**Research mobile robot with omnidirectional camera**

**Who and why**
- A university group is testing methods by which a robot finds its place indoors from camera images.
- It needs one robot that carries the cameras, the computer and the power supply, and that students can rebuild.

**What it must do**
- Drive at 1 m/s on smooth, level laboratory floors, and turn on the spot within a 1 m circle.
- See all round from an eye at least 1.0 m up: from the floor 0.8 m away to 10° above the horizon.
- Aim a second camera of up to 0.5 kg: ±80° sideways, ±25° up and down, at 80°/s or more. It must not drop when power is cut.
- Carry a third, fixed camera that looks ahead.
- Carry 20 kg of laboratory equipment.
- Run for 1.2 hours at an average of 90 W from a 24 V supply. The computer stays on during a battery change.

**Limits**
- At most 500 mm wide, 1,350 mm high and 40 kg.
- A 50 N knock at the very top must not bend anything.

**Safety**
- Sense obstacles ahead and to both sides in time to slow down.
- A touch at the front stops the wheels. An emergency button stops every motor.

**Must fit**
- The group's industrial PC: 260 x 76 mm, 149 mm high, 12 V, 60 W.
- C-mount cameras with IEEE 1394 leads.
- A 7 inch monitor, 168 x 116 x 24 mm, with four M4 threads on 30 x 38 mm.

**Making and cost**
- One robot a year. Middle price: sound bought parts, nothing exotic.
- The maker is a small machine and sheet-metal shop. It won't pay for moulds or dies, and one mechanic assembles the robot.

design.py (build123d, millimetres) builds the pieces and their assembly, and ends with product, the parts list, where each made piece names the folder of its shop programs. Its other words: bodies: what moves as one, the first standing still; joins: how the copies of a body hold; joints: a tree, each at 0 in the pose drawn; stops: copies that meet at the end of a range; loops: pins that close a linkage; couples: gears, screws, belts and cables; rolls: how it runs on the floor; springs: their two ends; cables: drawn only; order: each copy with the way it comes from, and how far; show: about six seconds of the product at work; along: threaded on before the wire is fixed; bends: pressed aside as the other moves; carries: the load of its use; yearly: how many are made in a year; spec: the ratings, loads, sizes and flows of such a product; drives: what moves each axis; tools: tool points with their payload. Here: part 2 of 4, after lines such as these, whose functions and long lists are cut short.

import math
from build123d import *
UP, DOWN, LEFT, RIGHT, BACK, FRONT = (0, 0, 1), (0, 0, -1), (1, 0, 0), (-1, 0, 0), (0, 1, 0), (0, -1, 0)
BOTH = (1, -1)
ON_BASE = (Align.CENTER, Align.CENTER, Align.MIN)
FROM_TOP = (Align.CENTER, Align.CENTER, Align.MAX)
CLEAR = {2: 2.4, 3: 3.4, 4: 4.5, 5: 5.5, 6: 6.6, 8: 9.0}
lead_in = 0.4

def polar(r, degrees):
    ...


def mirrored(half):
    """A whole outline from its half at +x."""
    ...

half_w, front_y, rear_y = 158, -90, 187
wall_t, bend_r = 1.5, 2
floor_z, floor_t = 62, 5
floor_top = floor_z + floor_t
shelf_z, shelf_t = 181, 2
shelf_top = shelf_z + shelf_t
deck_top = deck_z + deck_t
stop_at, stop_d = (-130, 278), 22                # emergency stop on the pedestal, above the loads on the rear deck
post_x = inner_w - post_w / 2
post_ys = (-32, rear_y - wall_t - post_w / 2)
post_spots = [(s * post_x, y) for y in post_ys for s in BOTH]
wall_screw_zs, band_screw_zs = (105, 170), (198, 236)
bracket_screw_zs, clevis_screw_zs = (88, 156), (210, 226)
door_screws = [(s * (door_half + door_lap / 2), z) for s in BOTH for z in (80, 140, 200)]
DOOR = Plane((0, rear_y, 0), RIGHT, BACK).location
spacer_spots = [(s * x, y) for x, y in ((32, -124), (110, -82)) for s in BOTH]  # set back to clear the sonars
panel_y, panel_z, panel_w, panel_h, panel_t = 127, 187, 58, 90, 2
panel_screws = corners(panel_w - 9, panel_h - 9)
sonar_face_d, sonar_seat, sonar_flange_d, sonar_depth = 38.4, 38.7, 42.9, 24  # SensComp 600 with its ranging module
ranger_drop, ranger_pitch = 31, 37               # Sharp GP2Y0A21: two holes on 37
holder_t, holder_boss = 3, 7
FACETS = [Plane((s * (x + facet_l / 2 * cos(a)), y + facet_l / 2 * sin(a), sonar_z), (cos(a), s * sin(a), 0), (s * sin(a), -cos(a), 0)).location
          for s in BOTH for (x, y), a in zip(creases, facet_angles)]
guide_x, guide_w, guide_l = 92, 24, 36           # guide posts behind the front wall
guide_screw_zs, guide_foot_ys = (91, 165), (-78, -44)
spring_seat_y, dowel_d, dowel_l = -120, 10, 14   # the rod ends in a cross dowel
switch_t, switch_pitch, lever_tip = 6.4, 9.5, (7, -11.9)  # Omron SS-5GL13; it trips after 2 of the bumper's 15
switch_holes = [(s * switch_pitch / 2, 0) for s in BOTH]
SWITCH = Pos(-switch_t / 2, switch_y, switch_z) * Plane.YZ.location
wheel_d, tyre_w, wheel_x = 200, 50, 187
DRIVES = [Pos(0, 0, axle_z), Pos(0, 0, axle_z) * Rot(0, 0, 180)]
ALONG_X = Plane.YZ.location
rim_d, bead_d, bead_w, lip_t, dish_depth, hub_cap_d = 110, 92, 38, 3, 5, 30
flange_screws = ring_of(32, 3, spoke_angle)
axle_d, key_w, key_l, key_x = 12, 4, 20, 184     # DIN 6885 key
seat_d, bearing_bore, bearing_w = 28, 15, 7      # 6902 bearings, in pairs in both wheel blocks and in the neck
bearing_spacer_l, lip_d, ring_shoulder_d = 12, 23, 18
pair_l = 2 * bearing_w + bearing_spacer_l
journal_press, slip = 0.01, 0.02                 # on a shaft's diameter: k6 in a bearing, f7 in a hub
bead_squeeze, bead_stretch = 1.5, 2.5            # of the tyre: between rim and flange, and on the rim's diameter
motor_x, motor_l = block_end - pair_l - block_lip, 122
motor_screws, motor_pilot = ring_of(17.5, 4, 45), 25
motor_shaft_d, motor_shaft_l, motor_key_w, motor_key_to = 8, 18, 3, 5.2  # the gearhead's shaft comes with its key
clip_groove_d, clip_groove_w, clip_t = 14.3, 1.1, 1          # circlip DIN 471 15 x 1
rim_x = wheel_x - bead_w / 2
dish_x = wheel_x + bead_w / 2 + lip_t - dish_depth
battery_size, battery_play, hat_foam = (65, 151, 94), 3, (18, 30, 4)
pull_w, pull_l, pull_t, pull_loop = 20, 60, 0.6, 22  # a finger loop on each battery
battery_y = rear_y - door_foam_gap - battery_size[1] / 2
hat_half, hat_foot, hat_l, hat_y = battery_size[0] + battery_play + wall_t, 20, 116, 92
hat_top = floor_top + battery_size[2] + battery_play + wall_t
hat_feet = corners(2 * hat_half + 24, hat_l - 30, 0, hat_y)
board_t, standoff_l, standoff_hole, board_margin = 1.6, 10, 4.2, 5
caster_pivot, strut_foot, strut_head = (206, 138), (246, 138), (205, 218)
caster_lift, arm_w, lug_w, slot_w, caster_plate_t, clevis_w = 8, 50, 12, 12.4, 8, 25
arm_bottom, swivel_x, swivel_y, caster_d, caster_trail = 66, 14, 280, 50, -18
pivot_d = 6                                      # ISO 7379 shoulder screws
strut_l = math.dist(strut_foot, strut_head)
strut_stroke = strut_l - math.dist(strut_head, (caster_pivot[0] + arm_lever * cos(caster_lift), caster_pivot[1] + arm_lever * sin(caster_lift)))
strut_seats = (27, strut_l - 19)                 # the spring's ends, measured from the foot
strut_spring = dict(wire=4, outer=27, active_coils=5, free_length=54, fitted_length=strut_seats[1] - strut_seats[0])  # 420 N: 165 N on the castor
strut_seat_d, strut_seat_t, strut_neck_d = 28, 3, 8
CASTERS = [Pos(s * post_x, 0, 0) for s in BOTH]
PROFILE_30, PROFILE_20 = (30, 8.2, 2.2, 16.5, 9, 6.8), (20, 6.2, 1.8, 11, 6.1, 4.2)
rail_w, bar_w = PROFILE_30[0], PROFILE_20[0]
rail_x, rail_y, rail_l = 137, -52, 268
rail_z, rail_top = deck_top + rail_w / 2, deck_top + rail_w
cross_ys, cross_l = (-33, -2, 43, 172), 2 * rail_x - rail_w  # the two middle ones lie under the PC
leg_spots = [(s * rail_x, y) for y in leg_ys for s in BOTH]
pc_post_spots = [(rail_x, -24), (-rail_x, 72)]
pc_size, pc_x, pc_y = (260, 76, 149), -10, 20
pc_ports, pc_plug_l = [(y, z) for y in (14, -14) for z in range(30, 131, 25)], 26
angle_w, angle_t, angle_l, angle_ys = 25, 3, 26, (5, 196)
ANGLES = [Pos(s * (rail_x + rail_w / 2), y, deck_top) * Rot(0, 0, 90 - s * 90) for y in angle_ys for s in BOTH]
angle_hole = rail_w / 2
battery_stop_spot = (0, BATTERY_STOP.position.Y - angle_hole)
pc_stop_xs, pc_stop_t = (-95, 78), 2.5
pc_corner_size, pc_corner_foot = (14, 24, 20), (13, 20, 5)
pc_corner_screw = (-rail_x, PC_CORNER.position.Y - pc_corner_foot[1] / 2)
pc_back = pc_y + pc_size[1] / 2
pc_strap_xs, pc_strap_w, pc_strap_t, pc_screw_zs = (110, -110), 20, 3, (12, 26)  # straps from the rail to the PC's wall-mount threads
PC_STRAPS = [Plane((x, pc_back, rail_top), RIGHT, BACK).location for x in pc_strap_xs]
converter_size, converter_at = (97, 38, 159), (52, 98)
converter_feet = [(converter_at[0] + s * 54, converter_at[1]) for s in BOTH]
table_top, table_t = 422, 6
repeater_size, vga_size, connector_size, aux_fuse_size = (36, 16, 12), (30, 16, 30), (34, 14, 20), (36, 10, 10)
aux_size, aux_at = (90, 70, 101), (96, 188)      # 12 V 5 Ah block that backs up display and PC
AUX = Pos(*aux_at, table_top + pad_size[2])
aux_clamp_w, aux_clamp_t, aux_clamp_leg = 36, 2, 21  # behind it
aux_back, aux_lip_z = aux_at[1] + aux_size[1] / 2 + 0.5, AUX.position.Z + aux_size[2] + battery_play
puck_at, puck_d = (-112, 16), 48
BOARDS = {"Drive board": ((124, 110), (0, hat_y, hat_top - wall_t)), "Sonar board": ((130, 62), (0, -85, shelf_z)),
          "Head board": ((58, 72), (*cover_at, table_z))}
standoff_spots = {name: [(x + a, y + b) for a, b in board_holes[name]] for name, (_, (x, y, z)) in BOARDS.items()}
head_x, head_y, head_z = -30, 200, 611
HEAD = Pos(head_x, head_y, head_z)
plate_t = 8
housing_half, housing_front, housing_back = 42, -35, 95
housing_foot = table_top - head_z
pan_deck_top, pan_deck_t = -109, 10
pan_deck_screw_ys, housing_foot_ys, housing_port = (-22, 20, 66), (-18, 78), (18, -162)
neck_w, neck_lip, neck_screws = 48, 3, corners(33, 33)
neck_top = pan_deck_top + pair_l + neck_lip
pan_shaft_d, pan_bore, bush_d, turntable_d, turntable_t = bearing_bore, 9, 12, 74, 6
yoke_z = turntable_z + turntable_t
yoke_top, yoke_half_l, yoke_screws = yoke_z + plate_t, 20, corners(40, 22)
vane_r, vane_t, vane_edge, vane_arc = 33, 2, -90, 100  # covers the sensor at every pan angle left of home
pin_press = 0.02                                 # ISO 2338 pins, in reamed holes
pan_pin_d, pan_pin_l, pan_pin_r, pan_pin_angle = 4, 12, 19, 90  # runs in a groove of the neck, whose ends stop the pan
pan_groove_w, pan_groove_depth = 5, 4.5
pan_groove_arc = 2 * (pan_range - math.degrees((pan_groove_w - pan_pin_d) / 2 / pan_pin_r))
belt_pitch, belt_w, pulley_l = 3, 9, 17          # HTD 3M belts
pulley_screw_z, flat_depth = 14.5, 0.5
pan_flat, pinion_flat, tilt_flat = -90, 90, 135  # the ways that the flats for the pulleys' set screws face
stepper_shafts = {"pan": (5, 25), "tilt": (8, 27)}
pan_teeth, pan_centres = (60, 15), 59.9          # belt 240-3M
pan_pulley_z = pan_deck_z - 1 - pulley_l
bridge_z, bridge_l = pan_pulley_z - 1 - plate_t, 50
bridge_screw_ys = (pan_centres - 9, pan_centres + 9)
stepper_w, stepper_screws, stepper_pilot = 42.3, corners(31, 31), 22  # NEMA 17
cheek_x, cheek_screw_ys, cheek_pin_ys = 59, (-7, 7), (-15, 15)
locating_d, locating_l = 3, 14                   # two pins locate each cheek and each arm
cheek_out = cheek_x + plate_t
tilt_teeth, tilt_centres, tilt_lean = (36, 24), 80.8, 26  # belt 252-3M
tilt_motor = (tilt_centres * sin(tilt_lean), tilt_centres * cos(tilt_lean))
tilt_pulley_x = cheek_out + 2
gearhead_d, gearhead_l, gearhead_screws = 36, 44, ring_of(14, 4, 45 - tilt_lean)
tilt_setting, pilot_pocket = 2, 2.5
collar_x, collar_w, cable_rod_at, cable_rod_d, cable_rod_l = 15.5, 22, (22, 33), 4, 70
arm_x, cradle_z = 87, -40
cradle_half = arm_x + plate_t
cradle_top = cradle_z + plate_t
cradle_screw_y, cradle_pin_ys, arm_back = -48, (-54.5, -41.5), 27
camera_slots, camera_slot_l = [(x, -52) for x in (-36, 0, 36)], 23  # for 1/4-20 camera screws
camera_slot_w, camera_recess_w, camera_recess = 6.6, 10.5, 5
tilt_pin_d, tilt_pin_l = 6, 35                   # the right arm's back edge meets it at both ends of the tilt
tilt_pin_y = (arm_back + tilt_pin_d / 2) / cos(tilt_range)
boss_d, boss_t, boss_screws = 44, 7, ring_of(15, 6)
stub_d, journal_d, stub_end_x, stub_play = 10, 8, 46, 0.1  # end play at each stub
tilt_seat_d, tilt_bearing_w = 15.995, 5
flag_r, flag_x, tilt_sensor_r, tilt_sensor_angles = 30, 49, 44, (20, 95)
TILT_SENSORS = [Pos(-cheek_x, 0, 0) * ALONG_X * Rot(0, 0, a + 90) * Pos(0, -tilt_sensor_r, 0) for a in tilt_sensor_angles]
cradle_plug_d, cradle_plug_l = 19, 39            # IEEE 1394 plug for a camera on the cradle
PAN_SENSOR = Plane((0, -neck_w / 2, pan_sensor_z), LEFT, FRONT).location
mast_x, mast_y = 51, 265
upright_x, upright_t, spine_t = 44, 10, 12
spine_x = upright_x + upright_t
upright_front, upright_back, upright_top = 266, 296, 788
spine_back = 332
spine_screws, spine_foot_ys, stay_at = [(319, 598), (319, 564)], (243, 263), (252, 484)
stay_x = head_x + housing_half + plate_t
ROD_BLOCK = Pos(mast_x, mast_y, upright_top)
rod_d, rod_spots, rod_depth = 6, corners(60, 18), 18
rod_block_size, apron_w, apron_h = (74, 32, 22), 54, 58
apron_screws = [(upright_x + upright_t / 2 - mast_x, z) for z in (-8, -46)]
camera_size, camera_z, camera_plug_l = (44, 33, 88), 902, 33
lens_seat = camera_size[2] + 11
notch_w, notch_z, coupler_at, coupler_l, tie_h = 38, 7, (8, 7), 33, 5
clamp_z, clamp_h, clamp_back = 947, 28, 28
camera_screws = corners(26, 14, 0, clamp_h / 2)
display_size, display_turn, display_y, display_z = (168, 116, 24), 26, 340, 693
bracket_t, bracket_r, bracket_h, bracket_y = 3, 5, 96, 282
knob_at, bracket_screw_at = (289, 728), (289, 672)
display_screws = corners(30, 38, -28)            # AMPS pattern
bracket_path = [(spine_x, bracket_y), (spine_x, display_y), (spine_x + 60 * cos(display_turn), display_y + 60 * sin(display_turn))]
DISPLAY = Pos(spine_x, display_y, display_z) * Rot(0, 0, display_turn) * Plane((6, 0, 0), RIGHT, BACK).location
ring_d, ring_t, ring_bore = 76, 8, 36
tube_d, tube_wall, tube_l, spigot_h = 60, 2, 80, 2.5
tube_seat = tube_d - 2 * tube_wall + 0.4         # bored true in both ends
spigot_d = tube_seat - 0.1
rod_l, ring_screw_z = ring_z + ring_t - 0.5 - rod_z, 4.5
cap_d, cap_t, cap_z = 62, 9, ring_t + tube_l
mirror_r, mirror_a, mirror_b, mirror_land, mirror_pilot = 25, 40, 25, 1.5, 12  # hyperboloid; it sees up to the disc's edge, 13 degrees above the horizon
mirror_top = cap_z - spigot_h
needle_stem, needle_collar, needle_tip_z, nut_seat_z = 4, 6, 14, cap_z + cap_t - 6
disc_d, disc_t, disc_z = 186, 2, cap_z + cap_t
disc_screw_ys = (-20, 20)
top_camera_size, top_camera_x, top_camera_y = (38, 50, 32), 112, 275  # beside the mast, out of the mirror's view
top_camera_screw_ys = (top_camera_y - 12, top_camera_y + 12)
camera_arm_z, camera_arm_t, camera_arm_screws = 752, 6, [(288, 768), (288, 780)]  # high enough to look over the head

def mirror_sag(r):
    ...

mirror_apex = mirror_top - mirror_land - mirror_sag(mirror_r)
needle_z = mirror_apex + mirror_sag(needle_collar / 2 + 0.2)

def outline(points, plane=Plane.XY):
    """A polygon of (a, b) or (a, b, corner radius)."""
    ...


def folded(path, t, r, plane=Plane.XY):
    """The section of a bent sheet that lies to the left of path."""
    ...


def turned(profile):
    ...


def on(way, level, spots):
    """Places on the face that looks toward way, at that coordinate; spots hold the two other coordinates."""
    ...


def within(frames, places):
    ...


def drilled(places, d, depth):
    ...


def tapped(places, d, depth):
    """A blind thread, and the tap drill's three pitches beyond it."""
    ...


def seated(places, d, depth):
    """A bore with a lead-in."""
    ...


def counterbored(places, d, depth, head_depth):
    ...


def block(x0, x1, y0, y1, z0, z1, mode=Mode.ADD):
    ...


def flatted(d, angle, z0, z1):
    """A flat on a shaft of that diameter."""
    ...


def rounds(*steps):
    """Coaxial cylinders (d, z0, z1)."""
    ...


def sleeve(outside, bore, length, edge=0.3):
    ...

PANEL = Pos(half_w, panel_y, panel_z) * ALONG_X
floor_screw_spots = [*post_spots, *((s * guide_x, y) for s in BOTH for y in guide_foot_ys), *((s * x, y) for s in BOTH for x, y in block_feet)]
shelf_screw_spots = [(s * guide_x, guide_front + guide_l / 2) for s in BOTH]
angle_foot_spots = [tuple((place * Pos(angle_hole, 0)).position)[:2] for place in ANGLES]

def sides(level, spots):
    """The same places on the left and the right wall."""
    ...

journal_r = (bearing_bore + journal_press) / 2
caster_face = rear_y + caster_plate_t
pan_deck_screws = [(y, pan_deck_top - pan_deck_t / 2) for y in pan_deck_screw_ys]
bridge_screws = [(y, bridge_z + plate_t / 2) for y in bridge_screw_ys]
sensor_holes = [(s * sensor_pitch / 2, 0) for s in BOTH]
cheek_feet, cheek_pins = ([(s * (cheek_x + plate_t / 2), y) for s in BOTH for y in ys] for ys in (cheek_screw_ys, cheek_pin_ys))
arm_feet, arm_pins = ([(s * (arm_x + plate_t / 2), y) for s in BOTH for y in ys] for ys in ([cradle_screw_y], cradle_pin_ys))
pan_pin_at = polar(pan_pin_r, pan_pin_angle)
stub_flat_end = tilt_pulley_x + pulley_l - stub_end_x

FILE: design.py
def make_housing_side():
    side = [(housing_front, housing_foot), (housing_back, housing_foot), (housing_back, pan_deck_top - 22, 5), (housing_back - 16, pan_deck_top, 5),
            (housing_front, pan_deck_top, 3)]
    with BuildPart() as plate:
        extrude(outline(side, Plane.YZ), plate_t)
        with BuildSketch(Plane.YZ):
            with Locations(*bridge_screws):
                SlotOverall(CLEAR[4] + 3, CLEAR[4])  # for tensioning the belt
            with Locations(housing_port):
                Circle(9)
        extrude(amount=plate_t, mode=Mode.SUBTRACT)
        drilled(on(LEFT, plate_t, pan_deck_screws), CLEAR[4], plate_t)
        drilled(on(LEFT, plate_t, [(stay_at[0] - head_y, stay_at[1] - head_z)]), 5, plate_t)
        tapped(on(DOWN, housing_foot, [(plate_t / 2, y) for y in housing_foot_ys]), 4, 12)
    return plate.part


def make_pan_deck():
    with BuildPart() as plate:
        extrude(outline(mirrored([(housing_half, housing_front - 4, 8), (housing_half, housing_back - 18)])), -pan_deck_t)
        drilled(on(UP, 0, [(0, 0)]), lip_d, pan_deck_t)
        counterbored(on(DOWN, -pan_deck_t, neck_screws), 4, pan_deck_t, 4.5)
        tapped(sides(housing_half, [(y, -pan_deck_t / 2) for y in pan_deck_screw_ys]), 4, 10)
    return plate.part


def make_neck():
    """Holds the two pan bearings, which go in from below."""
    height = neck_top - pan_deck_top
    with BuildPart() as neck:
        with BuildSketch():
            RectangleRounded(neck_w, neck_w, 9)
        extrude(amount=height)
        drilled(on(DOWN, 0, [(0, 0)]), lip_d, height)
        seated(on(DOWN, 0, [(0, 0)]), seat_d, pair_l)
        with BuildSketch(Plane.XY.offset(height)):
            with BuildLine(mode=Mode.PRIVATE) as middle:
                CenterArc((0, 0), pan_pin_r, pan_pin_angle - pan_groove_arc / 2, pan_groove_arc)
            SlotArc(middle.edge(), pan_groove_w)
        extrude(amount=-pan_groove_depth, mode=Mode.SUBTRACT)
        tapped(on(DOWN, 0, neck_screws), 4, 10)
        tapped(within(Pos(0, 0, -pan_deck_top) * PAN_SENSOR, on(UP, 0, sensor_holes)), 3, 6)
    return neck.part


pan_shoulder, pan_seat, pan_end = (z - yoke_z for z in (neck_top - neck_lip, pan_deck_top, pan_pulley_z))
pan_shaft_r = (pan_shaft_d - slip) / 2
pan_shaft_side = [(pan_shaft_r - 0.5, pan_end), (pan_shaft_r, pan_end + 0.5), (pan_shaft_r, pan_seat - 0.5), (journal_r, pan_seat), (journal_r, pan_shoulder)]


def make_pan_shaft():
    """Hollow for the tilt leads; z = 0 is the turntable's top. The vane under it tells on which side of home the head stands."""
    top, hub = turntable_d / 2, ring_shoulder_d / 2
    with BuildPart() as shaft:
        turned([(pan_bore / 2, pan_end), *pan_shaft_side, (hub, pan_shoulder), (hub, -turntable_t), (top, -turntable_t), (top, -0.5), (top - 0.5, 0),
                (pan_bore / 2, 0)])
        with BuildSketch(Plane.XZ.rotated((0, 0, vane_edge - vane_arc))):
            with Locations((vane_r, pan_shoulder)):
                Rectangle(vane_t, -turntable_t - pan_shoulder, align=(Align.CENTER, Align.MIN))
        revolve(axis=Axis.Z, revolution_arc=vane_arc)
        drilled(on(UP, 0, yoke_screws), 4, turntable_t)
        drilled(on(UP, 0, [pan_pin_at]), pan_pin_d - pin_press, turntable_t)
        flatted(pan_shaft_d, pan_flat, pan_end, pan_end + pulley_l)
    return shaft.part


def make_pan_sleeve():  # between the lower bearing and the pulley
    with BuildPart() as spacer:
        turned(sleeve(19, pan_shaft_d + 0.1, pan_deck_t + 1))
    return spacer.part


def make_motor_bridge():
    with BuildPart() as bridge:
        Box(2 * housing_half, bridge_l, plate_t, align=ON_BASE)
        seated(on(DOWN, 0, [(0, 0)]), stepper_pilot + 0.1, plate_t)
        counterbored(on(UP, plate_t, stepper_screws), 3, plate_t, 3.5)
        tapped(sides(housing_half, [(y - pan_centres, plate_t / 2) for y in bridge_screw_ys]), 4, 10)
    return bridge.part


def make_yoke_base():
    with BuildPart() as base:
        extrude(outline(mirrored([(cheek_out + 2, -yoke_half_l, 2), (cheek_out + 2, yoke_half_l, 2), (50, yoke_half_l, 20),
                                  (30, yoke_half_l + 12, 20)])), plate_t)
        drilled(on(UP, plate_t, [(0, 0)]), bush_d, plate_t)
        counterbored(on(UP, plate_t, yoke_screws), 4, plate_t, 4)
        counterbored(on(DOWN, 0, cheek_feet), 4, plate_t, 4)
        drilled(on(UP, plate_t, cheek_pins), locating_d - pin_press, plate_t)
    return base.part


def cheek_bearing(way, face):
    """The seat of a 688 bearing in the outer face, and the threads and pin holes in the foot."""
    drilled(on(way, face, [(0, 0)]), 13, plate_t)
    seated(on(way, face, [(0, 0)]), tilt_seat_d, tilt_bearing_w)
    tapped(on(DOWN, yoke_top, [(face / 2, y) for y in cheek_screw_ys]), 4, 10)
    drilled(on(DOWN, yoke_top, [(face / 2, y) for y in cheek_pin_ys]), locating_d + slip, plate_t)


def make_motor_cheek():
    y, z = tilt_motor
    side = [(-yoke_half_l, yoke_top), (yoke_half_l, yoke_top), (yoke_half_l + 8, -10, 30), (y + 22, z - 34, 20), (y + 22, z + 23, 4),
            (y - 24, z + 23, 4), (y - 24, z - 22, 12), (-yoke_half_l, 14, 20)]
    with BuildPart() as cheek:
        extrude(outline(side, Plane.YZ), plate_t)
        with BuildSketch(Plane.YZ):
            with Locations(tilt_motor):
                SlotOverall(18 + tilt_setting, 18, rotation=90 - tilt_lean)
                with Locations(*gearhead_screws):
                    SlotOverall(CLEAR[3] + tilt_setting, CLEAR[3], rotation=90 - tilt_lean)  # for tensioning the belt
        extrude(amount=plate_t, mode=Mode.SUBTRACT)
        with BuildSketch(Plane.YZ):
            with Locations(tilt_motor):
                SlotOverall(stepper_pilot + 0.4 + tilt_setting, stepper_pilot + 0.4, rotation=90 - tilt_lean)  # for the gearhead's pilot
        extrude(amount=pilot_pocket, mode=Mode.SUBTRACT)
        cheek_bearing(LEFT, plate_t)
    return cheek.part


def make_sensor_cheek():
    side = [(-yoke_half_l, yoke_top), (yoke_half_l, yoke_top), (yoke_half_l + 6, -22, 20), (56, -2, 8), (50, 32, 12), (24, 50, 12), (-yoke_half_l, 50, 4)]
    with BuildPart() as cheek:
        extrude(outline(side, Plane.YZ), -plate_t)
        drilled(within([Pos(cheek_x, 0, 0) * place for place in TILT_SENSORS], on(UP, 0, sensor_holes)), 3, plate_t)
        drilled(on(LEFT, 0, [(tilt_pin_y, 0)]), tilt_pin_d - pin_press, plate_t)
        cheek_bearing(RIGHT, -plate_t)
    return cheek.part


def make_cradle_floor():
    half = [(72, -82, 14), (cradle_half, -59, 2), (cradle_half, -37, 2), (cheek_out + 5, -37, 2), (cheek_out + 5, -50, 5), (cheek_x - 5, -50, 5),
            (cheek_x - 5, 24, 10)]
    with BuildPart() as floor:
        extrude(outline(mirrored(half)), plate_t)
        with BuildSketch():
            with Locations((0, -2)):
                Circle(14)
            with Locations(*camera_slots):
                SlotCenterToCenter(camera_slot_l, camera_slot_w, rotation=90)
        extrude(amount=plate_t, mode=Mode.SUBTRACT)
        with BuildSketch():
            with Locations(*camera_slots):
                SlotCenterToCenter(camera_slot_l, camera_recess_w, rotation=90)  # sinks the screw's head, so that it passes over the yoke
        extrude(amount=camera_recess, mode=Mode.SUBTRACT)
        drilled(on(DOWN, 0, arm_feet), CLEAR[4], plate_t)
        drilled(on(DOWN, 0, arm_pins), locating_d - pin_press, plate_t)
    return floor.part


def make_cradle_arm():
    side = [(-58, cradle_top), (-38, cradle_top), (-38, -14, 6), (-26, -14, 5), (-22, -26, 5), (arm_back, -26, 6), (arm_back, 26, 6),
            (-24, 26, 6), (-30, 8, 6), (-58, 4, 4)]
    with BuildPart() as arm:
        extrude(outline(side, Plane.YZ), plate_t)
        seated(on(LEFT, plate_t, [(0, 0)]) + on(RIGHT, 0, [(0, 0)]), stub_d, plate_t)
        drilled(on(LEFT, plate_t, boss_screws), 3, plate_t)
        tapped(on(DOWN, cradle_top, [(plate_t / 2, cradle_screw_y)]), 4, 10)
        drilled(on(DOWN, cradle_top, [(plate_t / 2, y) for y in cradle_pin_ys]), locating_d + slip, plate_t)
    return arm.part


def make_tilt_stub():
    """The round boss on each arm, with its shaft; z runs outward from the inner end."""
    journal, shaft, boss = journal_d / 2, (stub_d - slip) / 2, boss_d / 2
    shoulder, under = cheek_out + stub_play - stub_end_x, cradle_half - stub_end_x
    top = under + boss_t
    with BuildPart() as stub:
        turned([(0, 0), (journal - 0.5, 0), (journal, 0.5), (journal, shoulder), (shaft - lead_in, shoulder), (shaft, shoulder + lead_in),
                (shaft, under), (boss, under), (boss, top - 1), (boss - 1, top), (9, top), (8, top + 1.5), (0, top + 1.5)])
        counterbored(on(UP, top, boss_screws), 3, boss_t, 3)
        flatted(stub_d, tilt_flat, shoulder, stub_flat_end)
    return stub.part


def make_tilt_flag():
    """A vane that reaches one sensor at each end of the tilt range."""
    middle = sum(tilt_sensor_angles) / 2
    vane, length = cheek_x - 1 - flag_x - 0.25, cheek_x - 1 - stub_end_x
    with BuildPart() as flag:
        rounds((16, 0, vane + 1.5))
        extrude(outline([polar(7, middle - 90), (*polar(flag_r + 3, middle - 9), 1), (*polar(flag_r + 3, middle + 9), 1), polar(7, middle + 90)],
                        Plane.XY.offset(vane - 0.5)), 2)
        drilled(on(DOWN, 0, [(0, 0)]), journal_d + 0.02, length)
        drilled(on(RIGHT, -8, [(0, 4)]), 3, 8)
    return flag.part


def make_motor_collar():
    """Set-screwed to the gearhead; its rod is there to tie leads to."""
    y, z = cable_rod_at
    with BuildPart() as collar:
        extrude(outline([(-32, -25, 4), (25, -25, 6), (25, z - 12, 8), (y + 7, z + 7, 5), (-11, z + 7, 5)]), collar_w)
        seated(on(DOWN, 0, [(0, 0)]), gearhead_d + 0.1, collar_w)
        drilled(on(UP, collar_w, [cable_rod_at]), cable_rod_d - 0.03, collar_w)
        drilled(on(FRONT, -25, [(0, collar_w / 2)]), 4, 25)
    return collar.part


# ---------------------------------------------------------------- mast


def make_spine():
    """Leans back round the head's sweep. Its foot is screwed to the pedestal's top from below."""
    side = [(232, table_top), (274, table_top), (274, 490, 30), (spine_back, 556, 12), (spine_back, 640, 2), (308, 640, 2), (304, 580, 60), (232, 500, 40)]
    with BuildPart() as spine:
        extrude(outline(side, Plane.YZ), spine_t)
        counterbored(on(LEFT, spine_t, spine_screws), 6, spine_t, 6)
        counterbored(on(LEFT, spine_t, [stay_at]), 5, spine_t, 5)
        tapped(on(DOWN, table_top, [(spine_t / 2, y) for y in spine_foot_ys]), 6, 16)
    return spine.part


def make_mast_stay():  # ties the spine to the pan housing
    with BuildPart() as stay:
        turned(sleeve(12, CLEAR[5], spine_x - stay_x))
    return stay.part


def make_upright():
    """Nowhere under 24 wide."""
    side = [(upright_front, upright_top), (upright_front, 650, 3), (304, 640, 26), (306, 584, 14), (286, 580, 2), (286, 552, 4), (spine_back - 2, 552, 4),
            (spine_back - 2, 652, 8), (upright_back, 668, 16), (upright_back, upright_top)]
    with BuildPart() as upright:
        extrude(outline(side, Plane.YZ), upright_t)
        drilled(on(LEFT, upright_t, spine_screws), 6, upright_t)
        drilled(on(LEFT, upright_t, [knob_at, bracket_screw_at]), 5, upright_t)
        drilled(on(LEFT, upright_t, camera_arm_screws), 4, upright_t)
        tapped(on(FRONT, upright_front, [(upright_t / 2, upright_top + z) for _, z in apron_screws]), 4, 11)
    return upright.part


def make_rod_block():
    w, d, h = rod_block_size
    seat, (x, y) = upright_front - mast_y, coupler_at
    with BuildPart() as holder:
        front = mirrored([(apron_w / 2, -apron_h, 3), (apron_w / 2, 2, 4.5), (w / 2, 2), (w / 2, h, 1), (notch_w / 2, h, 1), (notch_w / 2, notch_z, 4.5)])
        extrude(outline(front, Plane.XZ), d / 2, both=True)
        block(-w, w, seat, d, -apron_h, 0, Mode.SUBTRACT)
        drilled(on(UP, h, rod_spots), rod_d + 0.02, rod_depth)
        block(x - 3.25, x + 3.25, y - 3.25, d, 0, notch_z + 1, Mode.SUBTRACT)  # the camera's lead is laid in from behind
        drilled(sides(w / 2, [(y, h - 9) for _, y in rod_spots[:2]]), 4, w / 2 - rod_spots[0][0])
        counterbored(on(FRONT, -d / 2, apron_screws), 4, d / 2 + seat, 4)
    return holder.part


def make_mast_rod():
    with BuildPart() as rod:
        Cylinder(rod_d / 2, rod_l, align=ON_BASE)
        chamfer(rod.edges().filter_by(GeomType.CIRCLE), 0.5)
    return rod.part


def make_camera_clamp():
    """Slides on the rods to focus the mirror, and is locked by four set screws."""
    w, (a, b, _) = rod_block_size[0], camera_size
    with BuildPart() as clamp:
        extrude(outline(mirrored([(0, b / 2), (a / 2 + 3, b / 2, 3.2), (a / 2 + 3, -b / 2, 1), (w / 2, -b / 2, 1), (w / 2, clamp_back, 2)])[1:]), clamp_h)
        drilled(on(UP, clamp_h, rod_spots), rod_d + 0.05, clamp_h)
        drilled(sides(w / 2, [(y, clamp_h / 2) for _, y in rod_spots[:2]]), 4, w / 2 - rod_spots[0][0])
        drilled(on(BACK, clamp_back, camera_screws), CLEAR[3], clamp_back - b / 2)
    return clamp.part


def make_display_bracket():
    path = bracket_path[::-1]
    with BuildPart() as bracket:
        extrude(folded(path, bracket_t, bracket_r, Plane.XY.offset(display_z)), bracket_h / 2, both=True)
        drilled(on(RIGHT, spine_x, [knob_at, bracket_screw_at]), CLEAR[5], bracket_t)
        drilled(within(DISPLAY, on(UP, 0, display_screws)), CLEAR[4], bracket_t)
    return bracket.part


# ---------------------------------------------------------------- mirror unit and top camera


def make_tube_ring():
    r, spigot = ring_d / 2, spigot_d / 2
    with BuildPart() as ring:
        turned([(ring_bore / 2, 0), (r - 2, 0), (r, 2), (r, ring_t - 1), (r - 1, ring_t), (spigot, ring_t), (spigot, ring_t + spigot_h - 0.5),
                (spigot - 0.5, ring_t + spigot_h), (ring_bore / 2, ring_t + spigot_h)])
        drilled(on(UP, ring_t, rod_spots), rod_d + 0.02, ring_t)
        drilled(sides(r, [(y, ring_screw_z) for _, y in rod_spots[:2]]), 4, r - rod_spots[0][0])
    return ring.part


def make_clear_tube():
    with BuildPart() as tube:
        Cylinder(tube_d / 2, tube_l, align=ON_BASE)
        Cylinder(tube_d / 2 - tube_wall, tube_l, align=ON_BASE, mode=Mode.SUBTRACT)
        drilled(on(DOWN, 0, [(0, 0)]) + on(UP, tube_l, [(0, 0)]), tube_seat, spigot_h + 0.5)
    return tube.part


def make_mirror_cap():
    r, spigot, seat, hole = cap_d / 2, spigot_d / 2, nut_seat_z - cap_z, CLEAR[4] / 2
    with BuildPart() as cap:
        turned([(mirror_pilot / 2, -spigot_h), (spigot - 0.5, -spigot_h), (spigot, 0.5 - spigot_h), (spigot, 0), (r, 0), (r, cap_t - 0.5), (r - 0.5, cap_t),
                (7, cap_t), (7, seat), (hole, seat), (hole, 0), (mirror_pilot / 2, 0)])
        tapped(on(UP, cap_t, [(0, y) for y in disc_screw_ys]), 4, 7)
    return cap.part


def make_mirror():
    """z = 0 is the hyperboloid's apex."""
    start, top, hole, pilot = needle_collar / 2 + 0.2, mirror_top - mirror_apex, needle_stem / 2 + 0.05, mirror_pilot / 2 - 0.02
    curve = [(r, mirror_sag(r)) for r in (start + (mirror_r - start) * k / 16 for k in range(17))]
    with BuildPart() as mirror_body:
        with BuildSketch(Plane.XZ):
            with BuildLine():
                Spline(*curve)
                Polyline(curve[-1], (mirror_r, top), (pilot, top), (pilot, top + 2), (hole, top + 2), (hole, curve[0][1]), curve[0])
            make_face()
        revolve(axis=Axis.Z)
    return mirror_body.part


needle_top = nut_seat_z + 5.5 - needle_z


def make_needle():
    """Stops rays that would cross the axis; its stem draws the mirror to the cap."""
    r = needle_stem / 2
    with BuildPart() as needle:
        turned([(0, needle_tip_z - needle_z), (0.7, needle_tip_z - needle_z), (1.5, -2), (needle_collar / 2, -1), (needle_collar / 2, 0), (r, 0),
                (r, needle_top - 0.5), (r - 0.5, needle_top), (0, needle_top)])
    return needle.part


def make_top_disc():
    with BuildPart() as disc:
        Cylinder(disc_d / 2, disc_t, align=ON_BASE)
        drilled(on(UP, disc_t, [(0, y) for y in disc_screw_ys]), CLEAR[4], disc_t)
        drilled(on(UP, disc_t, [(0, 0)]), 10, disc_t)
    return disc.part


def make_camera_arm():
    """Screwed to the upright's left face, behind the mirror camera's lead; z = 0 is its underside."""
    middle, half, t = top_camera_x - spine_x, top_camera_size[0] / 2, camera_arm_t
    with BuildPart() as arm:
        extrude(outline([(0, 280), (middle - half, 280, 6), (middle - half, 253, 3), (middle + half, 253, 3), (middle + half, upright_back, 3),
                         (0, upright_back)]), t)
        block(0, t, 280, upright_back, 0, 34)
        drilled(on(LEFT, t, [(y, z - camera_arm_z) for y, z in camera_arm_screws]), CLEAR[4], t)
        drilled(on(DOWN, 0, [(middle, y) for y in top_camera_screw_ys]), CLEAR[3], t)
    return arm.part


# ---------------------------------------------------------------- bought parts

HEADS = {"ISO4762": {2: (3.8, 2), 3: (5.5, 3), 4: (7, 4), 5: (8.5, 5), 6: (10, 6)},
         "ISO7380": {3: (5.7, 1.65), 4: (7.6, 2.2), 5: (9.5, 2.75), 6: (10.5, 3.3), 8: (14, 4.4)}, "TAPPING": {2.9: (5.5, 2.4)}}
NUTS = {"ISO4032 M4": (4, 7, 3.2), "ISO7040 M5": (5, 8, 4.7), "ISO4035 M8x1": (8, 13, 4)}


def make_screw(standard, d, length):
    r, tip = d / 2, 0.12 * d
    shank = [(0, -length), (r - tip, -length), (r, tip - length)]
    if standard == "ISO4026":
        head = [(r, 0), (0, 0)]
    elif standard == "ISO10642":
        head = [(r, -0.62 * d), (1.12 * d, 0), (0, 0)]
    else:
        across, high = HEADS[standard][d]
        crown = [(across / 2, 0.9 * high), (0.45 * across, high)] if standard == "ISO4762" else [(across / 2, 0.15 * high),
                (0.45 * across, 0.4 * high), (0.21 * across, high)]
        head = [(r, 0), (across / 2, 0), *crown, (0, high)]
    with BuildPart() as screw:
        turned(shank + head)
        with BuildSketch(Plane.XY.offset(head[-1][1])):
            RegularPolygon(0.27 * d, 6, major_radius=False)
        extrude(amount=-0.4 * d, mode=Mode.SUBTRACT)
    return screw.part


def make_nut(name):
    d, flats, high = NUTS[name]
    with BuildPart() as nut:
        with BuildSketch():
            RegularPolygon(flats / 2, 6, major_radius=False)
        extrude(amount=high)
        if name.startswith("ISO7040"):
            rounds((0.9 * flats, high, high + 1.5))
        drilled(on(DOWN, 0, [(0, 0)]), d, 2 * high)
    return nut.part


def make_round(bore, *steps):
    """A plain round part of cylinders (d, z0, z1), with a bore right through."""
    with BuildPart() as part:
        rounds(*steps)
        if bore:
            Cylinder(bore / 2, 400, mode=Mode.SUBTRACT)
    return part.part


def make_grommet(hole, sheet, wall, lip):
    return make_round(hole - 2 * wall, (hole + 2 * lip, -2, 0), (hole, 0, sheet), (hole + 5, sheet, sheet + 2))


def make_bearing(bore, outside, width):
    split = bore + 0.32 * (outside - bore)
    return make_round(bore, (split, 0, width)), make_round(split + 0.5, (outside, 0, width))


def make_shoulder_screw(d, length, thread, thread_l, head_d, head_h):
    with BuildPart() as screw:
        rounds((head_d, 0, head_h), (d - 0.04, -length, 0), (thread, -length - thread_l, -length))
        with BuildSketch(Plane.XY.offset(head_h)):
            RegularPolygon(d / 4, 6, major_radius=False)
        extrude(amount=-head_h / 2, mode=Mode.SUBTRACT)
    return screw.part


def make_tyre():
    r, bore, half, bead = wheel_d / 2, (bead_d - bead_stretch) / 2, tyre_w / 2, (bead_w + bead_squeeze) / 2
    section = [(bore, -bead), (rim_d / 2 + 0.5, -bead), (66, -half, 14), (r - 6, -half, 19), (r + 0.6, 0, 25), (r - 6, half, 19), (66, half, 14),
               (rim_d / 2 + 0.5, bead), (bore, bead)]
    with BuildPart() as tyre:
        turned(section)
        with BuildSketch(Plane.XZ):
            with Locations((r, -5), (r, 5)):
                Rectangle(7, 2)
        revolve(axis=Axis.Z, mode=Mode.SUBTRACT)
        for s in BOTH:
            with PolarLocations(r - 4, 44, 2 * s):
                with Locations(Pos(0, 0, s * 16) * Rot(0, -s * 33, 0) * Rot(s * 14, 0, 0)):
                    Box(7, 2.6, 24, mode=Mode.SUBTRACT)
    return tyre.part


def make_key():
    with BuildPart() as key:
        with BuildSketch():
            SlotOverall(key_l, key_w)
        extrude(amount=key_w)
    return key.part


def make_circlip():
    with BuildPart() as clip:
        with BuildSketch():
            Circle(9.3)
            with Locations((-9, 0)):
                RectangleRounded(4, 8, 1.5)
            Circle(clip_groove_d / 2, mode=Mode.SUBTRACT)
            with Locations((-9, 0)):
                Rectangle(6, 1, mode=Mode.SUBTRACT)
            with Locations((-9, 2.2), (-9, -2.2)):
                Circle(0.85, mode=Mode.SUBTRACT)
        extrude(amount=clip_t)
    return clip.part


def make_gearmotor():
    with BuildPart() as case:
        rounds((motor_pilot - slip, 0, 2), (42, -40, 0), (40, 16 - motor_l, -40), (36, -motor_l, 16 - motor_l))  # gearhead, motor, encoder
        drilled(on(UP, 2, [(0, 0)]), motor_shaft_d + 0.1, 12)
        drilled(on(UP, 0, motor_screws), 4, 8)
    with BuildPart() as shaft:
        rounds((motor_shaft_d - slip, -9.9, motor_shaft_l))
        with BuildSketch(Plane((0, 0, motor_shaft_l - 7), UP, LEFT)):
            SlotOverall(12, motor_key_w)
        extrude(amount=motor_key_to)
    return case.part, shaft.part


def make_stepper(length, geared):
    """End caps (with the gearhead), the black stator between them, and the output shaft."""
    h, front = stepper_w / 2, -gearhead_l * geared

    def octagon(cut, z):
        return outline(mirrored([(h - cut, -h), (h, cut - h), (h, h - cut), (h - cut, h)]), Plane.XY.offset(z))

    shaft_d, shaft_l = stepper_shafts["tilt" if geared else "pan"]
    with BuildPart() as caps:
        extrude(octagon(4, front), -8)
        extrude(octagon(4, front - length), 8)
        rounds((30, front - length, front), (stepper_pilot, 0, 2))
        if geared:
            rounds((gearhead_d, front, 0))
        drilled(on(UP, 2, [(0, 0)]), shaft_d + 0.1, 12)
        drilled(on(UP, 0, gearhead_screws if geared else stepper_screws), 3, 6)
    with BuildPart() as stator:
        extrude(octagon(6, front - 8), 16 - length)
        Cylinder(15, 300, mode=Mode.SUBTRACT)
    with BuildPart() as shaft:
        rounds((shaft_d - slip, -9.9, shaft_l))
        flatted(shaft_d, tilt_flat if geared else pinion_flat, shaft_l - 15, shaft_l)
    return caps.part, stator.part, shaft.part


def pulley_r(teeth):
    return teeth * belt_pitch / math.pi / 2 - 0.38


def hub_d(bore):
    return bore + 9


def make_pulley(teeth, bore):
    r = pulley_r(teeth)
    with BuildPart() as pulley:
        with BuildSketch(Plane.XY.offset(1)):
            Circle(r)
            with PolarLocations(r - 0.3, teeth):
                Circle(0.9, mode=Mode.SUBTRACT)
        extrude(amount=belt_w + 1)
        rounds((2 * r + 3, 0, 1), (2 * r + 3, belt_w + 2, belt_w + 3), (hub_d(bore), belt_w + 3, pulley_l))
        drilled(on(UP, pulley_l, [(0, 0)]), bore, pulley_l)
        drilled(on(FRONT, -hub_d(bore) / 2, [(0, pulley_screw_z)]), 3, hub_d(bore) / 2)
    return pulley.part


def make_belt(teeth, centres):
    """Round a pulley at the origin and one along +y."""
    with BuildPart() as belt:  # the teeth inside are left out
        for more, mode in ((1.4, Mode.ADD), (0, Mode.SUBTRACT)):
            a, b = (pulley_r(n) + more for n in teeth)
            slope = math.degrees(math.asin((a - b) / centres))
            p, q = polar(a, slope), Vector(0, centres) + Vector(polar(b, slope))
            with BuildSketch(Plane.XY.offset(1.5)):
                with BuildLine():
                    Line(p, q)
                    ThreePointArc(q, (0, centres + b), (-q.X, q.Y))
                    Line((-q.X, q.Y), (-p[0], p[1]))
                    ThreePointArc((-p[0], p[1]), (0, -a), p)
                make_face()
            extrude(amount=belt_w, dir=UP, mode=mode)
    return belt.part


def make_slot_sensor():
    """Its slot opens toward +y, 9 above the mounting face."""
    with BuildPart() as sensor:
        block(-12.7, 12.7, -3.5, 3.5, 0, 3)
        block(-3.5, 3.5, -6, 19, 0, 15)
        block(-4, 4, 9, 20, 6.5, 11.5, Mode.SUBTRACT)
        drilled(on(UP, 3, sensor_holes), 3.2, 3)
    return sensor.part


def make_damper():
    """Along z from the foot's eye: the rod with a neck for the spring's retainer, and the body with its spring seat."""
    low, high = strut_seats
    mouth = low + 12 + strut_stroke
    with BuildPart() as rod:
        Cylinder(7, lug_w, rotation=(0, 90, 0))
        rounds((9, 5, low - 8), (14, low - 8, low - strut_seat_t), (strut_neck_d, low - strut_seat_t, low + 4), (12, low + 4, low + 12),
               (5, low + 12, mouth + 14))
        Cylinder(pivot_d / 2, lug_w, rotation=(0, 90, 0), mode=Mode.SUBTRACT)
    with BuildPart() as body:
        rounds((16, mouth, high), (strut_seat_d, high, high + strut_seat_t), (9, high + strut_seat_t, strut_l - 5))
        with Locations((0, 0, strut_l)):
            Cylinder(7, lug_w, rotation=(0, 90, 0))
            Cylinder(pivot_d / 2, lug_w, rotation=(0, 90, 0), mode=Mode.SUBTRACT)
        drilled(on(DOWN, mouth, [(0, 0)]), 5.1, 22)
    return rod.part, body.part


def make_spring_retainer():
    """Slips over the rod's neck while the spring is held short; its spigot then lies in the spring. z = 0 is the spring's end."""
    slot = strut_neck_d + 0.2
    with BuildPart() as retainer:
        rounds((strut_seat_d, -strut_seat_t, 0), (strut_spring["outer"] - 2 * strut_spring["wire"] - 0.4, 0, 2))
        drilled(on(UP, 2, [(0, 0)]), slot, strut_seat_t + 2)
        block(0, strut_seat_d, -slot / 2, slot / 2, -strut_seat_t, 2, Mode.SUBTRACT)
    return retainer.part


def make_castor():
    """Stem with upper race, fork with axle, and wheel; z = 0 is the face under the arm."""
    hub = caster_d / 2 - arm_bottom
    with BuildPart() as stem:
        rounds((10, 0, 15), (34, -7, 0), (12, -10.1, -7), (20, -12.5, -10.1))
    with BuildPart() as fork:
        rounds((36, -10, -7.1))
        for s in BOTH:
            extrude(outline([(-13, -8), (13, -8), (caster_trail + 8, hub - 7, 5), (caster_trail - 8, hub - 7, 5)], Plane.YZ.offset(s * 12)), s * 2)
        block(-14, 14, -13, 13, -10, -7.1)
        with Locations((0, caster_trail, hub)):
            Cylinder(3, 32, rotation=(0, 90, 0))
        drilled(on(UP, 0, [(0, 0)]), 12.1, 11)
    with BuildPart() as wheel:
        turned([(3.05, -11.8), (8, -11.8), (8, -7), (17, -7), (17, -10), (caster_d / 2, -10, 5), (caster_d / 2, 10, 5), (17, 10), (17, 7), (8, 7),
                (8, 11.8), (3.05, 11.8)])
    return stem.part, fork.part, wheel.part


def make_sonar():
    """z = 0 is the face of its flange."""
    face = holder_t + wall_t + 0.5
    with BuildPart() as sonar:
        rounds((sonar_face_d, 0, face), (sonar_flange_d, -2, 0), (38, face - sonar_depth, -2))
    return sonar.part


def make_ranger():
    """Sharp GP2Y0A21 with its ears, and the white socket under it."""
    with BuildPart() as ranger:
        with BuildSketch():
            SlotOverall(44.5, 7.5)
        extrude(amount=1.5)
        block(-14.7, 14.7, -6.5, 6.5, 0, 6.3)
        block(-14, 14, -4.2, 4.2, 6.3, 13.5)
        drilled(on(UP, 13.5, [(-9.5, 0), (9.5, 0)]), 6.5, 1.5)
        drilled(on(UP, 1.5, [(s * ranger_pitch / 2, 0) for s in BOTH]), 3.2, 1.5)
    with BuildPart() as socket:
        block(-5, 5, -15, -6.5, 4, 9)
    return ranger.part, socket.part


def battery_tabs(size):
    return [(s * (size[0] / 2 - 14), size[1] / 2 - 12, size[2] + 5) for s in BOTH]


def make_battery(size):
    w, d, h = size
    with BuildPart() as battery:
        Box(w, d, h, align=ON_BASE)
        fillet(battery.edges().filter_by(Axis.Z), 3)
        chamfer(battery.edges().group_by(Axis.Z)[-1], 1.5)
        with BuildSketch(Plane.XY.offset(h - 14)):
            Rectangle(w + 2, d + 2)
            RectangleRounded(w - 1.2, d - 1.2, 2.4, mode=Mode.SUBTRACT)
        extrude(amount=1.2, mode=Mode.SUBTRACT)  # seam of the lid
        with Locations(*battery_tabs(size)):
            Box(4.8, 8, 5, align=FROM_TOP)  # 4.8 mm tabs
    return battery.part


def make_tab_plug():
    """z = 0 is the top of the battery's tab."""
    with BuildPart() as plug:
        block(-3.8, 3.8, -5.3, 5.3, -5, 2)
        fillet(plug.edges().filter_by(Axis.Z), 1.5)
        block(-2.38, 2.38, -4, 4, -5, 0, Mode.SUBTRACT)  # its contact is sprung
        drilled(on(UP, 2, [(0, 0)]) + on(BACK, 5.3, [(0, -2)]), 3, 2)  # the lead leaves upward or backward
    return plug.part


def make_pull_tab():
    """Stuck on the battery's top; y = 0 is the middle of the loop."""
    with BuildPart() as tab:
        with BuildSketch(Plane.YZ):
            Rectangle(pull_l, pull_t, align=(Align.MAX, Align.MIN))
            with Locations((0, pull_loop / 2 + pull_t / 2)):
                Circle(pull_loop / 2)
                Circle(pull_loop / 2 - pull_t, mode=Mode.SUBTRACT)
        extrude(amount=pull_w / 2, both=True)
    return tab.part


def make_pad(size):
    """At its free thickness."""
    with BuildPart() as pad:
        Box(*size, align=ON_BASE)
    return pad.part


def make_cross_dowel():
    with BuildPart() as dowel:
        Cylinder((dowel_d - slip) / 2, dowel_l)
        Cylinder(3, dowel_d, rotation=(90, 0, 0), mode=Mode.SUBTRACT)
    return dowel.part


def make_tie_mount():
    """The lead runs along y."""
    with BuildPart() as mount:
        block(-6, 6, -6, 6, 0, 2)
        with Locations((0, 0, tie_h)):
            Cylinder(3.5, 4, rotation=(90, 0, 0))
            Cylinder(2.3, 4, rotation=(90, 0, 0), mode=Mode.SUBTRACT)
    return mount.part


def make_rocker():
    with BuildPart() as rocker:
        block(-9.5, 9.5, -6.35, 6.35, -11, 0)
        block(-3.9, 3.9, -2.4, 2.4, -17.1, -11)
        block(-10.5, 10.5, -7.5, 7.5, 0, 2)
        extrude(outline([(-8.3, 2), (8.3, 2), (8.3, 5.1), (-8.3, 3.1)], Plane.XZ), 5, both=True)
    return rocker.part


def make_stop_button():
    """The mushroom head with its bezel, and the contact block that is screwed on under the pedestal's top; z = 0 is that plate's upper face."""
    with BuildPart() as button:
        turned([(0, -17), (stop_d / 2, -17), (stop_d / 2, 0), (14.5, 0), (14.5, 9), (10, 9), (10, 17), (20, 19), (20, 28, 4), (8, 31), (0, 31)])
    with BuildPart() as contacts:
        rounds((30, -table_t - 14, -table_t))
        block(-15, 15, -15, 15, -table_t - 40, -table_t - 14)
        drilled(on(UP, -table_t, [(0, 0)]), stop_d, 14)
    return button.part, contacts.part


def make_fuse_holder():
    with BuildPart() as holder:
        turned([(0, -30), (6, -30), (6, -6), (6.6, -2.1), (6, -2.1), (6, 0), (7.5, 0), (7.5, 2), (5.5, 2), (5.5, 8), (0, 8)])
    return holder.part


def make_jack():
    with BuildPart() as jack:
        rounds((10, 0, 2), (8, -8, 0), (6.5, -13, -8))
        drilled(on(UP, 2, [(0, 0)]), 5.6, 10)
        rounds((2, -8, 1))
    return jack.part


def make_microswitch():
    x, y = lever_tip
    with BuildPart() as switch:
        block(-10, 10, -7, 3, 0, switch_t)
        drilled(on(UP, switch_t, switch_holes), CLEAR[2], switch_t)
    with BuildPart() as lever:
        extrude(folded([(-10, -7.3), (-8.5, -7.3), (x - 2, -9.6), (x, y - 1.1), (x + 2, -9.6)], 0.3, 1, Plane.XY.offset(switch_t / 2)), 1.8, both=True)
    return switch.part, lever.part


def make_slot_nut():
    """z = 0 bears under the lips."""
    with BuildPart() as nut:
        extrude(outline(mirrored([(4, -4.5), (7.5, -1.5), (7.5, 0), (3.9, 0), (3.9, 1)]), Plane.XZ), 7, both=True)
        drilled(on(UP, 1, [(0, 0)]), 5, 6)
    return nut.part


pc_threads = [(x - pc_x, z) for x in pc_strap_xs for z in pc_screw_zs]


def make_pc():
    w, d, h = pc_size
    with BuildPart() as pc:
        Box(w, d, h, align=ON_BASE)
        fillet(pc.edges().filter_by(Axis.X), 3)
        with Locations(*[(w / 2, y, h / 2) for y in (-26, -20, -14, -8)]):
            Box(3, 2.5, h - 30, mode=Mode.SUBTRACT)  # vents
        drilled(on(LEFT, w / 2, [(22, z) for z in (30, 48, 66, 100, 118)]), 9, 2)  # button, lamps and sockets
        with Locations(*[(-w / 2, y, z) for y, z in pc_ports]):
            Box(12, 16, 8, mode=Mode.SUBTRACT)
        drilled(on(BACK, d / 2, pc_threads), 4, 8)
    return pc.part


def make_pc_plug():
    with BuildPart() as plug:
        block(-pc_plug_l, 0, -9, 9, -5, 5)
        fillet(plug.edges().filter_by(Axis.X), 2)
        block(0, 6, -8, 8, -4.02, 4.02)  # its shell is sprung
    return plug.part


def make_antenna():
    with BuildPart() as antenna:
        turned([(10.05, 0), (puck_d / 2, 0), (puck_d / 2, 12, 3), (0, 12), (0, 3), (10.05, 3)])
    return antenna.part


def make_inline(size):
    """A moulded body that hangs in a lead; the lead runs along x."""
    with BuildPart() as body:
        Box(*size)
        fillet(body.edges().filter_by(Axis.X), 3)
    return body.part

def make_converter():
    w, d, h = converter_size
    with BuildPart() as case:
        Box(w, d, h, align=ON_BASE)
        block(-w / 2 - 11, w / 2 + 11, -10, 10, 0, 2)
        with Locations(*[(x, 0, h) for x in range(-40, 41, 8)]):
            Box(3, d - 10, 3, mode=Mode.SUBTRACT)
        drilled(on(UP, 2, [(x - converter_at[0], 0) for x, _ in converter_feet]), CLEAR[4], 2)
    return case.part


def make_mirror_camera():
    w, d, h = camera_size
    with BuildPart() as camera:
        Box(w, d, h, align=ON_BASE)
        chamfer(camera.edges().filter_by(Axis.Z), 3)
        rounds((d, h, lens_seat))
        drilled(on(UP, lens_seat, [(0, 0)]), 25.4, 5)  # C mount, 1 inch x 32
        drilled(on(DOWN, 0, [(0, 0)]), 10, 6)
        drilled(on(BACK, d / 2, [(x, z + clamp_z - camera_z) for x, z in camera_screws]), 3, 6)
    return camera.part


def make_top_camera():
    """Looks along z."""
    w, length, h = top_camera_size
    with BuildPart() as camera:
        Box(w, h, length)
        chamfer(camera.edges().filter_by(Axis.Z), 3)
        drilled(on(UP, length / 2, [(0, 0)]), 25.4, 5)  # C mount, 1 inch x 32
        drilled(on(DOWN, -length / 2, [(0, 0)]), 10, 6)
        drilled(on(FRONT, -h / 2, [(0, y - top_camera_y) for y in top_camera_screw_ys]), 3, 5)
    return camera.part


def make_lens(length, barrel, hood):
    with BuildPart() as lens:
        rounds((25.4, -4, 0), (barrel - 3, 0, 4), (barrel, 4, 14), (barrel - 1.5, 14, 17), (barrel, 17, length - 14))
        with Locations((0, 0, length - 14)):
            Cone(barrel / 2, hood / 2, 8, align=ON_BASE)
        rounds((hood, length - 6, length))
        drilled(on(UP, length, [(0, 0)]), hood - 5, 3)
        with Locations(*on(FRONT, 2 - barrel / 2, [(0, 9)])):
            Cylinder(2, 7, align=ON_BASE)  # locks the focus
    return lens.part


def make_display():
    w, h, t = display_size
    with BuildPart() as display:
        Box(w, h, t, align=ON_BASE)
        fillet(display.edges().filter_by(Axis.Z), 5)
        chamfer(display.edges().group_by(Axis.Z)[0], 3)
        with BuildSketch(Plane.XY.offset(t - 9)):
            Rectangle(w + 2, h + 2)
            RectangleRounded(w - 1.2, h - 1.2, 4.4, mode=Mode.SUBTRACT)
        extrude(amount=0.8, mode=Mode.SUBTRACT)  # seam of the bezel
        block(-76, 76, -41, 50, t - 1.5, t, Mode.SUBTRACT)  # the screen
        drilled(on(UP, t, [(x, -49) for x in range(-24, 25, 12)]), 5, 0.8)
        drilled(on(DOWN, 0, display_screws), 4, 7)
    return display.part


def make_knob():
    with BuildPart() as knob:
        rounds((5, -10, 0), (12, 0, 4), (26, 4, 14))
        with PolarLocations(15, 8):
            Cylinder(3.5, 40, mode=Mode.SUBTRACT)
    return knob.part


# ---------------------------------------------------------------- places

AXLES = within(DRIVES, [ALONG_X])
WHEELS = within(AXLES, [Rot(0, 0, 90)])
PULLEYS = {"Pan pulley": (HEAD * Pos(0, 0, pan_pulley_z) * Rot(0, 0, pan_flat + 90), pan_teeth[0], pan_shaft_d),
           "Pan pinion": (HEAD * Pos(0, pan_centres, pan_pulley_z) * Rot(0, 0, pinion_flat + 90), pan_teeth[1], stepper_shafts["pan"][0]),
           "Tilt pulley": (HEAD * Pos(tilt_pulley_x, 0, 0) * ALONG_X * Rot(0, 0, tilt_flat + 90), tilt_teeth[0], stub_d),
           "Tilt pinion": (HEAD * Pos(tilt_pulley_x, *tilt_motor) * ALONG_X * Rot(0, 0, tilt_flat + 90), tilt_teeth[1], stepper_shafts["tilt"][0])}
PAN_MOTOR = HEAD * Pos(0, pan_centres, bridge_z)
TILT_BEARINGS = [HEAD * Rot(0, 0, a) * Pos(cheek_out - tilt_bearing_w, 0, 0) * ALONG_X for a in (0, 180)]
SENSORS = within(HEAD, [PAN_SENSOR, *TILT_SENSORS])
RANGERS = within(FACETS, [Pos(0, -ranger_drop, 0)])
GUIDE_POSTS = [Pos(s * guide_x, 0, 0) for s in BOTH]
SWITCHES = within(GUIDE_POSTS, [SWITCH])
BATTERIES = [Pos(s * battery_size[0] / 2, battery_y, floor_top) for s in BOTH]
HAT_PADS = [place for s, inward in zip(BOTH, (RIGHT, LEFT)) for place in (
    Pos(s * battery_size[0] / 2, hat_y, hat_top - wall_t) * Rot(180, 0, 0), *on(inward, s * (hat_half - wall_t), [(hat_y, floor_top + battery_size[2] / 2)]))]
AUX_PAD = Plane((aux_at[0], aux_back - aux_clamp_leg + hat_foam[0] / 2, aux_lip_z), BACK, DOWN).location
PULL_TABS = [place * Pos(0, battery_size[1] / 2 - pull_loop / 2, battery_size[2]) for place in BATTERIES]
STOP = Pos(*stop_at, table_top)
LOCATING_PINS = [HEAD * Pos(x, y, z) for spots, z in ((cheek_pins, yoke_z), (arm_pins, cradle_z)) for x, y in spots]
TABS = [place * Pos(*tab) for place, size in zip([*BATTERIES, AUX], (battery_size, battery_size, aux_size)) for tab in battery_tabs(size)]
TIES = [Pos(*at) * ALONG_X for at in ((spine_x, mast_y + coupler_at[1], 690), (spine_x + spine_t, 296, 552))]
ROD_CLAMP = Pos(mast_x, mast_y, clamp_z)
TOP_CAMERA = Pos(top_camera_x, top_camera_y, camera_arm_z + camera_arm_t + top_camera_size[2] / 2) * Plane.XZ.location
RAILS = [Plane((s * rail_x, rail_y, rail_z), RIGHT, BACK).location for s in BOTH]
PC = Pos(pc_x, pc_y, rail_top)
PC_PLUGS = [PC * Pos(-pc_size[0] / 2, y, z) for y, z in pc_ports]
CAMERA = Pos(mast_x, mast_y, camera_z)
CAMERA_PLUGS = [CAMERA, TOP_CAMERA * Pos(0, 0, -top_camera_size[1] / 2)]
COUPLER = ROD_BLOCK * Pos(*coupler_at, notch_z)
CRADLE_PLUG = HEAD * Plane((22, -67, cradle_top + cradle_plug_d / 2), z_dir=BACK).location
REPEATERS = [Pos(142, 96, 326), Pos(142, 103, rail_top + repeater_size[2] / 2)]
VGA, CONNECTOR, AUX_FUSE = Pos(-14, 88, 446), Pos(-26, 114, 460), Pos(aux_at[0], aux_back + aux_clamp_t + aux_fuse_size[1] / 2, 498)
board_z = {name: z + standoff_l for name, (_, (x, y, z)) in BOARDS.items()}
STANDOFFS = [Pos(x, y, board_z[name] - standoff_l) for name in BOARDS for x, y in standoff_spots[name]]
WALL_NUTS = within(PANEL, on(DOWN, -wall_t, panel_screws)) + within(DOOR, on(DOWN, -wall_t, door_screws))
slot_lip = PROFILE_30[2]
SLOT_NUTS = [*within(ANGLES, [Plane((-slot_lip, 0, angle_hole), UP, LEFT).location]),
             *(Pos(x, cross_ys[0], rail_top - slot_lip) * Rot(0, 0, 90) for x in pc_stop_xs),
             Pos(*pc_corner_screw, rail_top - slot_lip), *(Plane((x, pc_back - slot_lip, rail_z), UP, BACK).location for x in pc_strap_xs)]
caster_pins = [(caster_pivot, arm_w), (strut_foot, arm_w), (strut_head, clevis_w)]
PINS = [[Pos(s * post_x, 0, 0) * on((s, 0, 0), s * w / 2, [at])[0] for s in BOTH] for at, w in caster_pins]

# name: standard, d, length, places
SCREWS = {
    "Floor screw": ("ISO7380", 5, 16, on(DOWN, floor_z, floor_screw_spots)),
    "Gearmotor screw": ("ISO4762", 4, 40, within(DRIVES, on(LEFT, half_w, motor_screws))),
    "Flange screw": ("ISO7380", 4, 12, within(WHEELS, on(DOWN, rim_x - lip_t, flange_screws))),
    "Hub screw": ("ISO7380", 6, 16, within(AXLES, [Pos(0, 0, dish_x + 4)])),
    "Wall screw": ("ISO7380", 4, 10, sides(half_w, [(y, z) for y in post_ys for z in wall_screw_zs] + [(post_ys[1], band_screw_zs[1])])),
    "Front screw": ("ISO7380", 4, 12, on(FRONT, front_y, [(s * guide_x, z) for s in BOTH for z in guide_screw_zs])),
    "Band screw": ("ISO7380", 4, 12, sides(half_w + wall_t, [(post_ys[0], z) for z in band_screw_zs])),
    "Ranger screw": ("TAPPING", 2.9, 9.5, within(RANGERS, on(UP, 1.5, [(s * ranger_pitch / 2, 0) for s in BOTH]))),
    "Shelf screw": ("ISO7380", 4, 10, on(UP, shelf_top, shelf_screw_spots)),
    "Spacer screw": ("ISO7380", 4, 10, on(DOWN, shelf_z, spacer_spots)),
    "Switch screw": ("ISO4762", 2, 20, within(SWITCHES, on(UP, switch_t, switch_holes))),
    "Hat screw": ("ISO7380", 4, 10, on(DOWN, floor_z, hat_feet)),
    "Door screw": ("ISO7380", 3, 5, within(DOOR, on(UP, wall_t, door_screws))),
    "Battery stop screw": ("ISO7380", 5, 8, on(UP, floor_top + angle_t, [battery_stop_spot])),
    "Board screw": ("ISO7380", 3, 6, [place for name in BOARDS for place in on(UP, board_z[name] + board_t, standoff_spots[name])]),
    "Panel screw": ("ISO7380", 3, 6, within(PANEL, on(UP, panel_t, panel_screws))),
    "Caster screw": ("ISO7380", 5, 20, within(CASTERS, on(BACK, caster_face, [(0, z) for z in bracket_screw_zs + clevis_screw_zs]))),
    "Deck screw": ("ISO10642", 5, 14, on(UP, deck_top, post_spots)),
    "Deck front screw": ("ISO10642", 4, 12, on(UP, deck_top, spacer_spots)),
    "Cross rail screw": ("ISO7380", 8, 16, sides(cross_l / 2 + slot_lip, [(y, rail_z) for y in cross_ys])),
    "Upright screw": ("ISO4762", 5, 35, on(DOWN, deck_top + PROFILE_30[4], leg_spots + pc_post_spots)),
    "Angle screw": ("ISO7380", 5, 10, within(ANGLES, on(LEFT, angle_t, [(0, angle_hole)]))),
    "Angle foot screw": ("ISO7380", 5, 16, on(UP, deck_top + angle_t, angle_foot_spots)),
    "PC stop screw": ("ISO4762", 5, 10, on(UP, rail_top + pc_stop_t, [(x, cross_ys[0]) for x in pc_stop_xs])),
    "PC corner screw": ("ISO4762", 5, 12, on(UP, rail_top + pc_corner_foot[2], [pc_corner_screw])),
    "Strap screw": ("ISO7380", 5, 10, within(PC_STRAPS, on(UP, pc_strap_t, [(0, -rail_w / 2)]))),
    "PC screw": ("ISO7380", 4, 10, within(PC_STRAPS, on(UP, pc_strap_t, [(0, z) for z in pc_screw_zs]))),
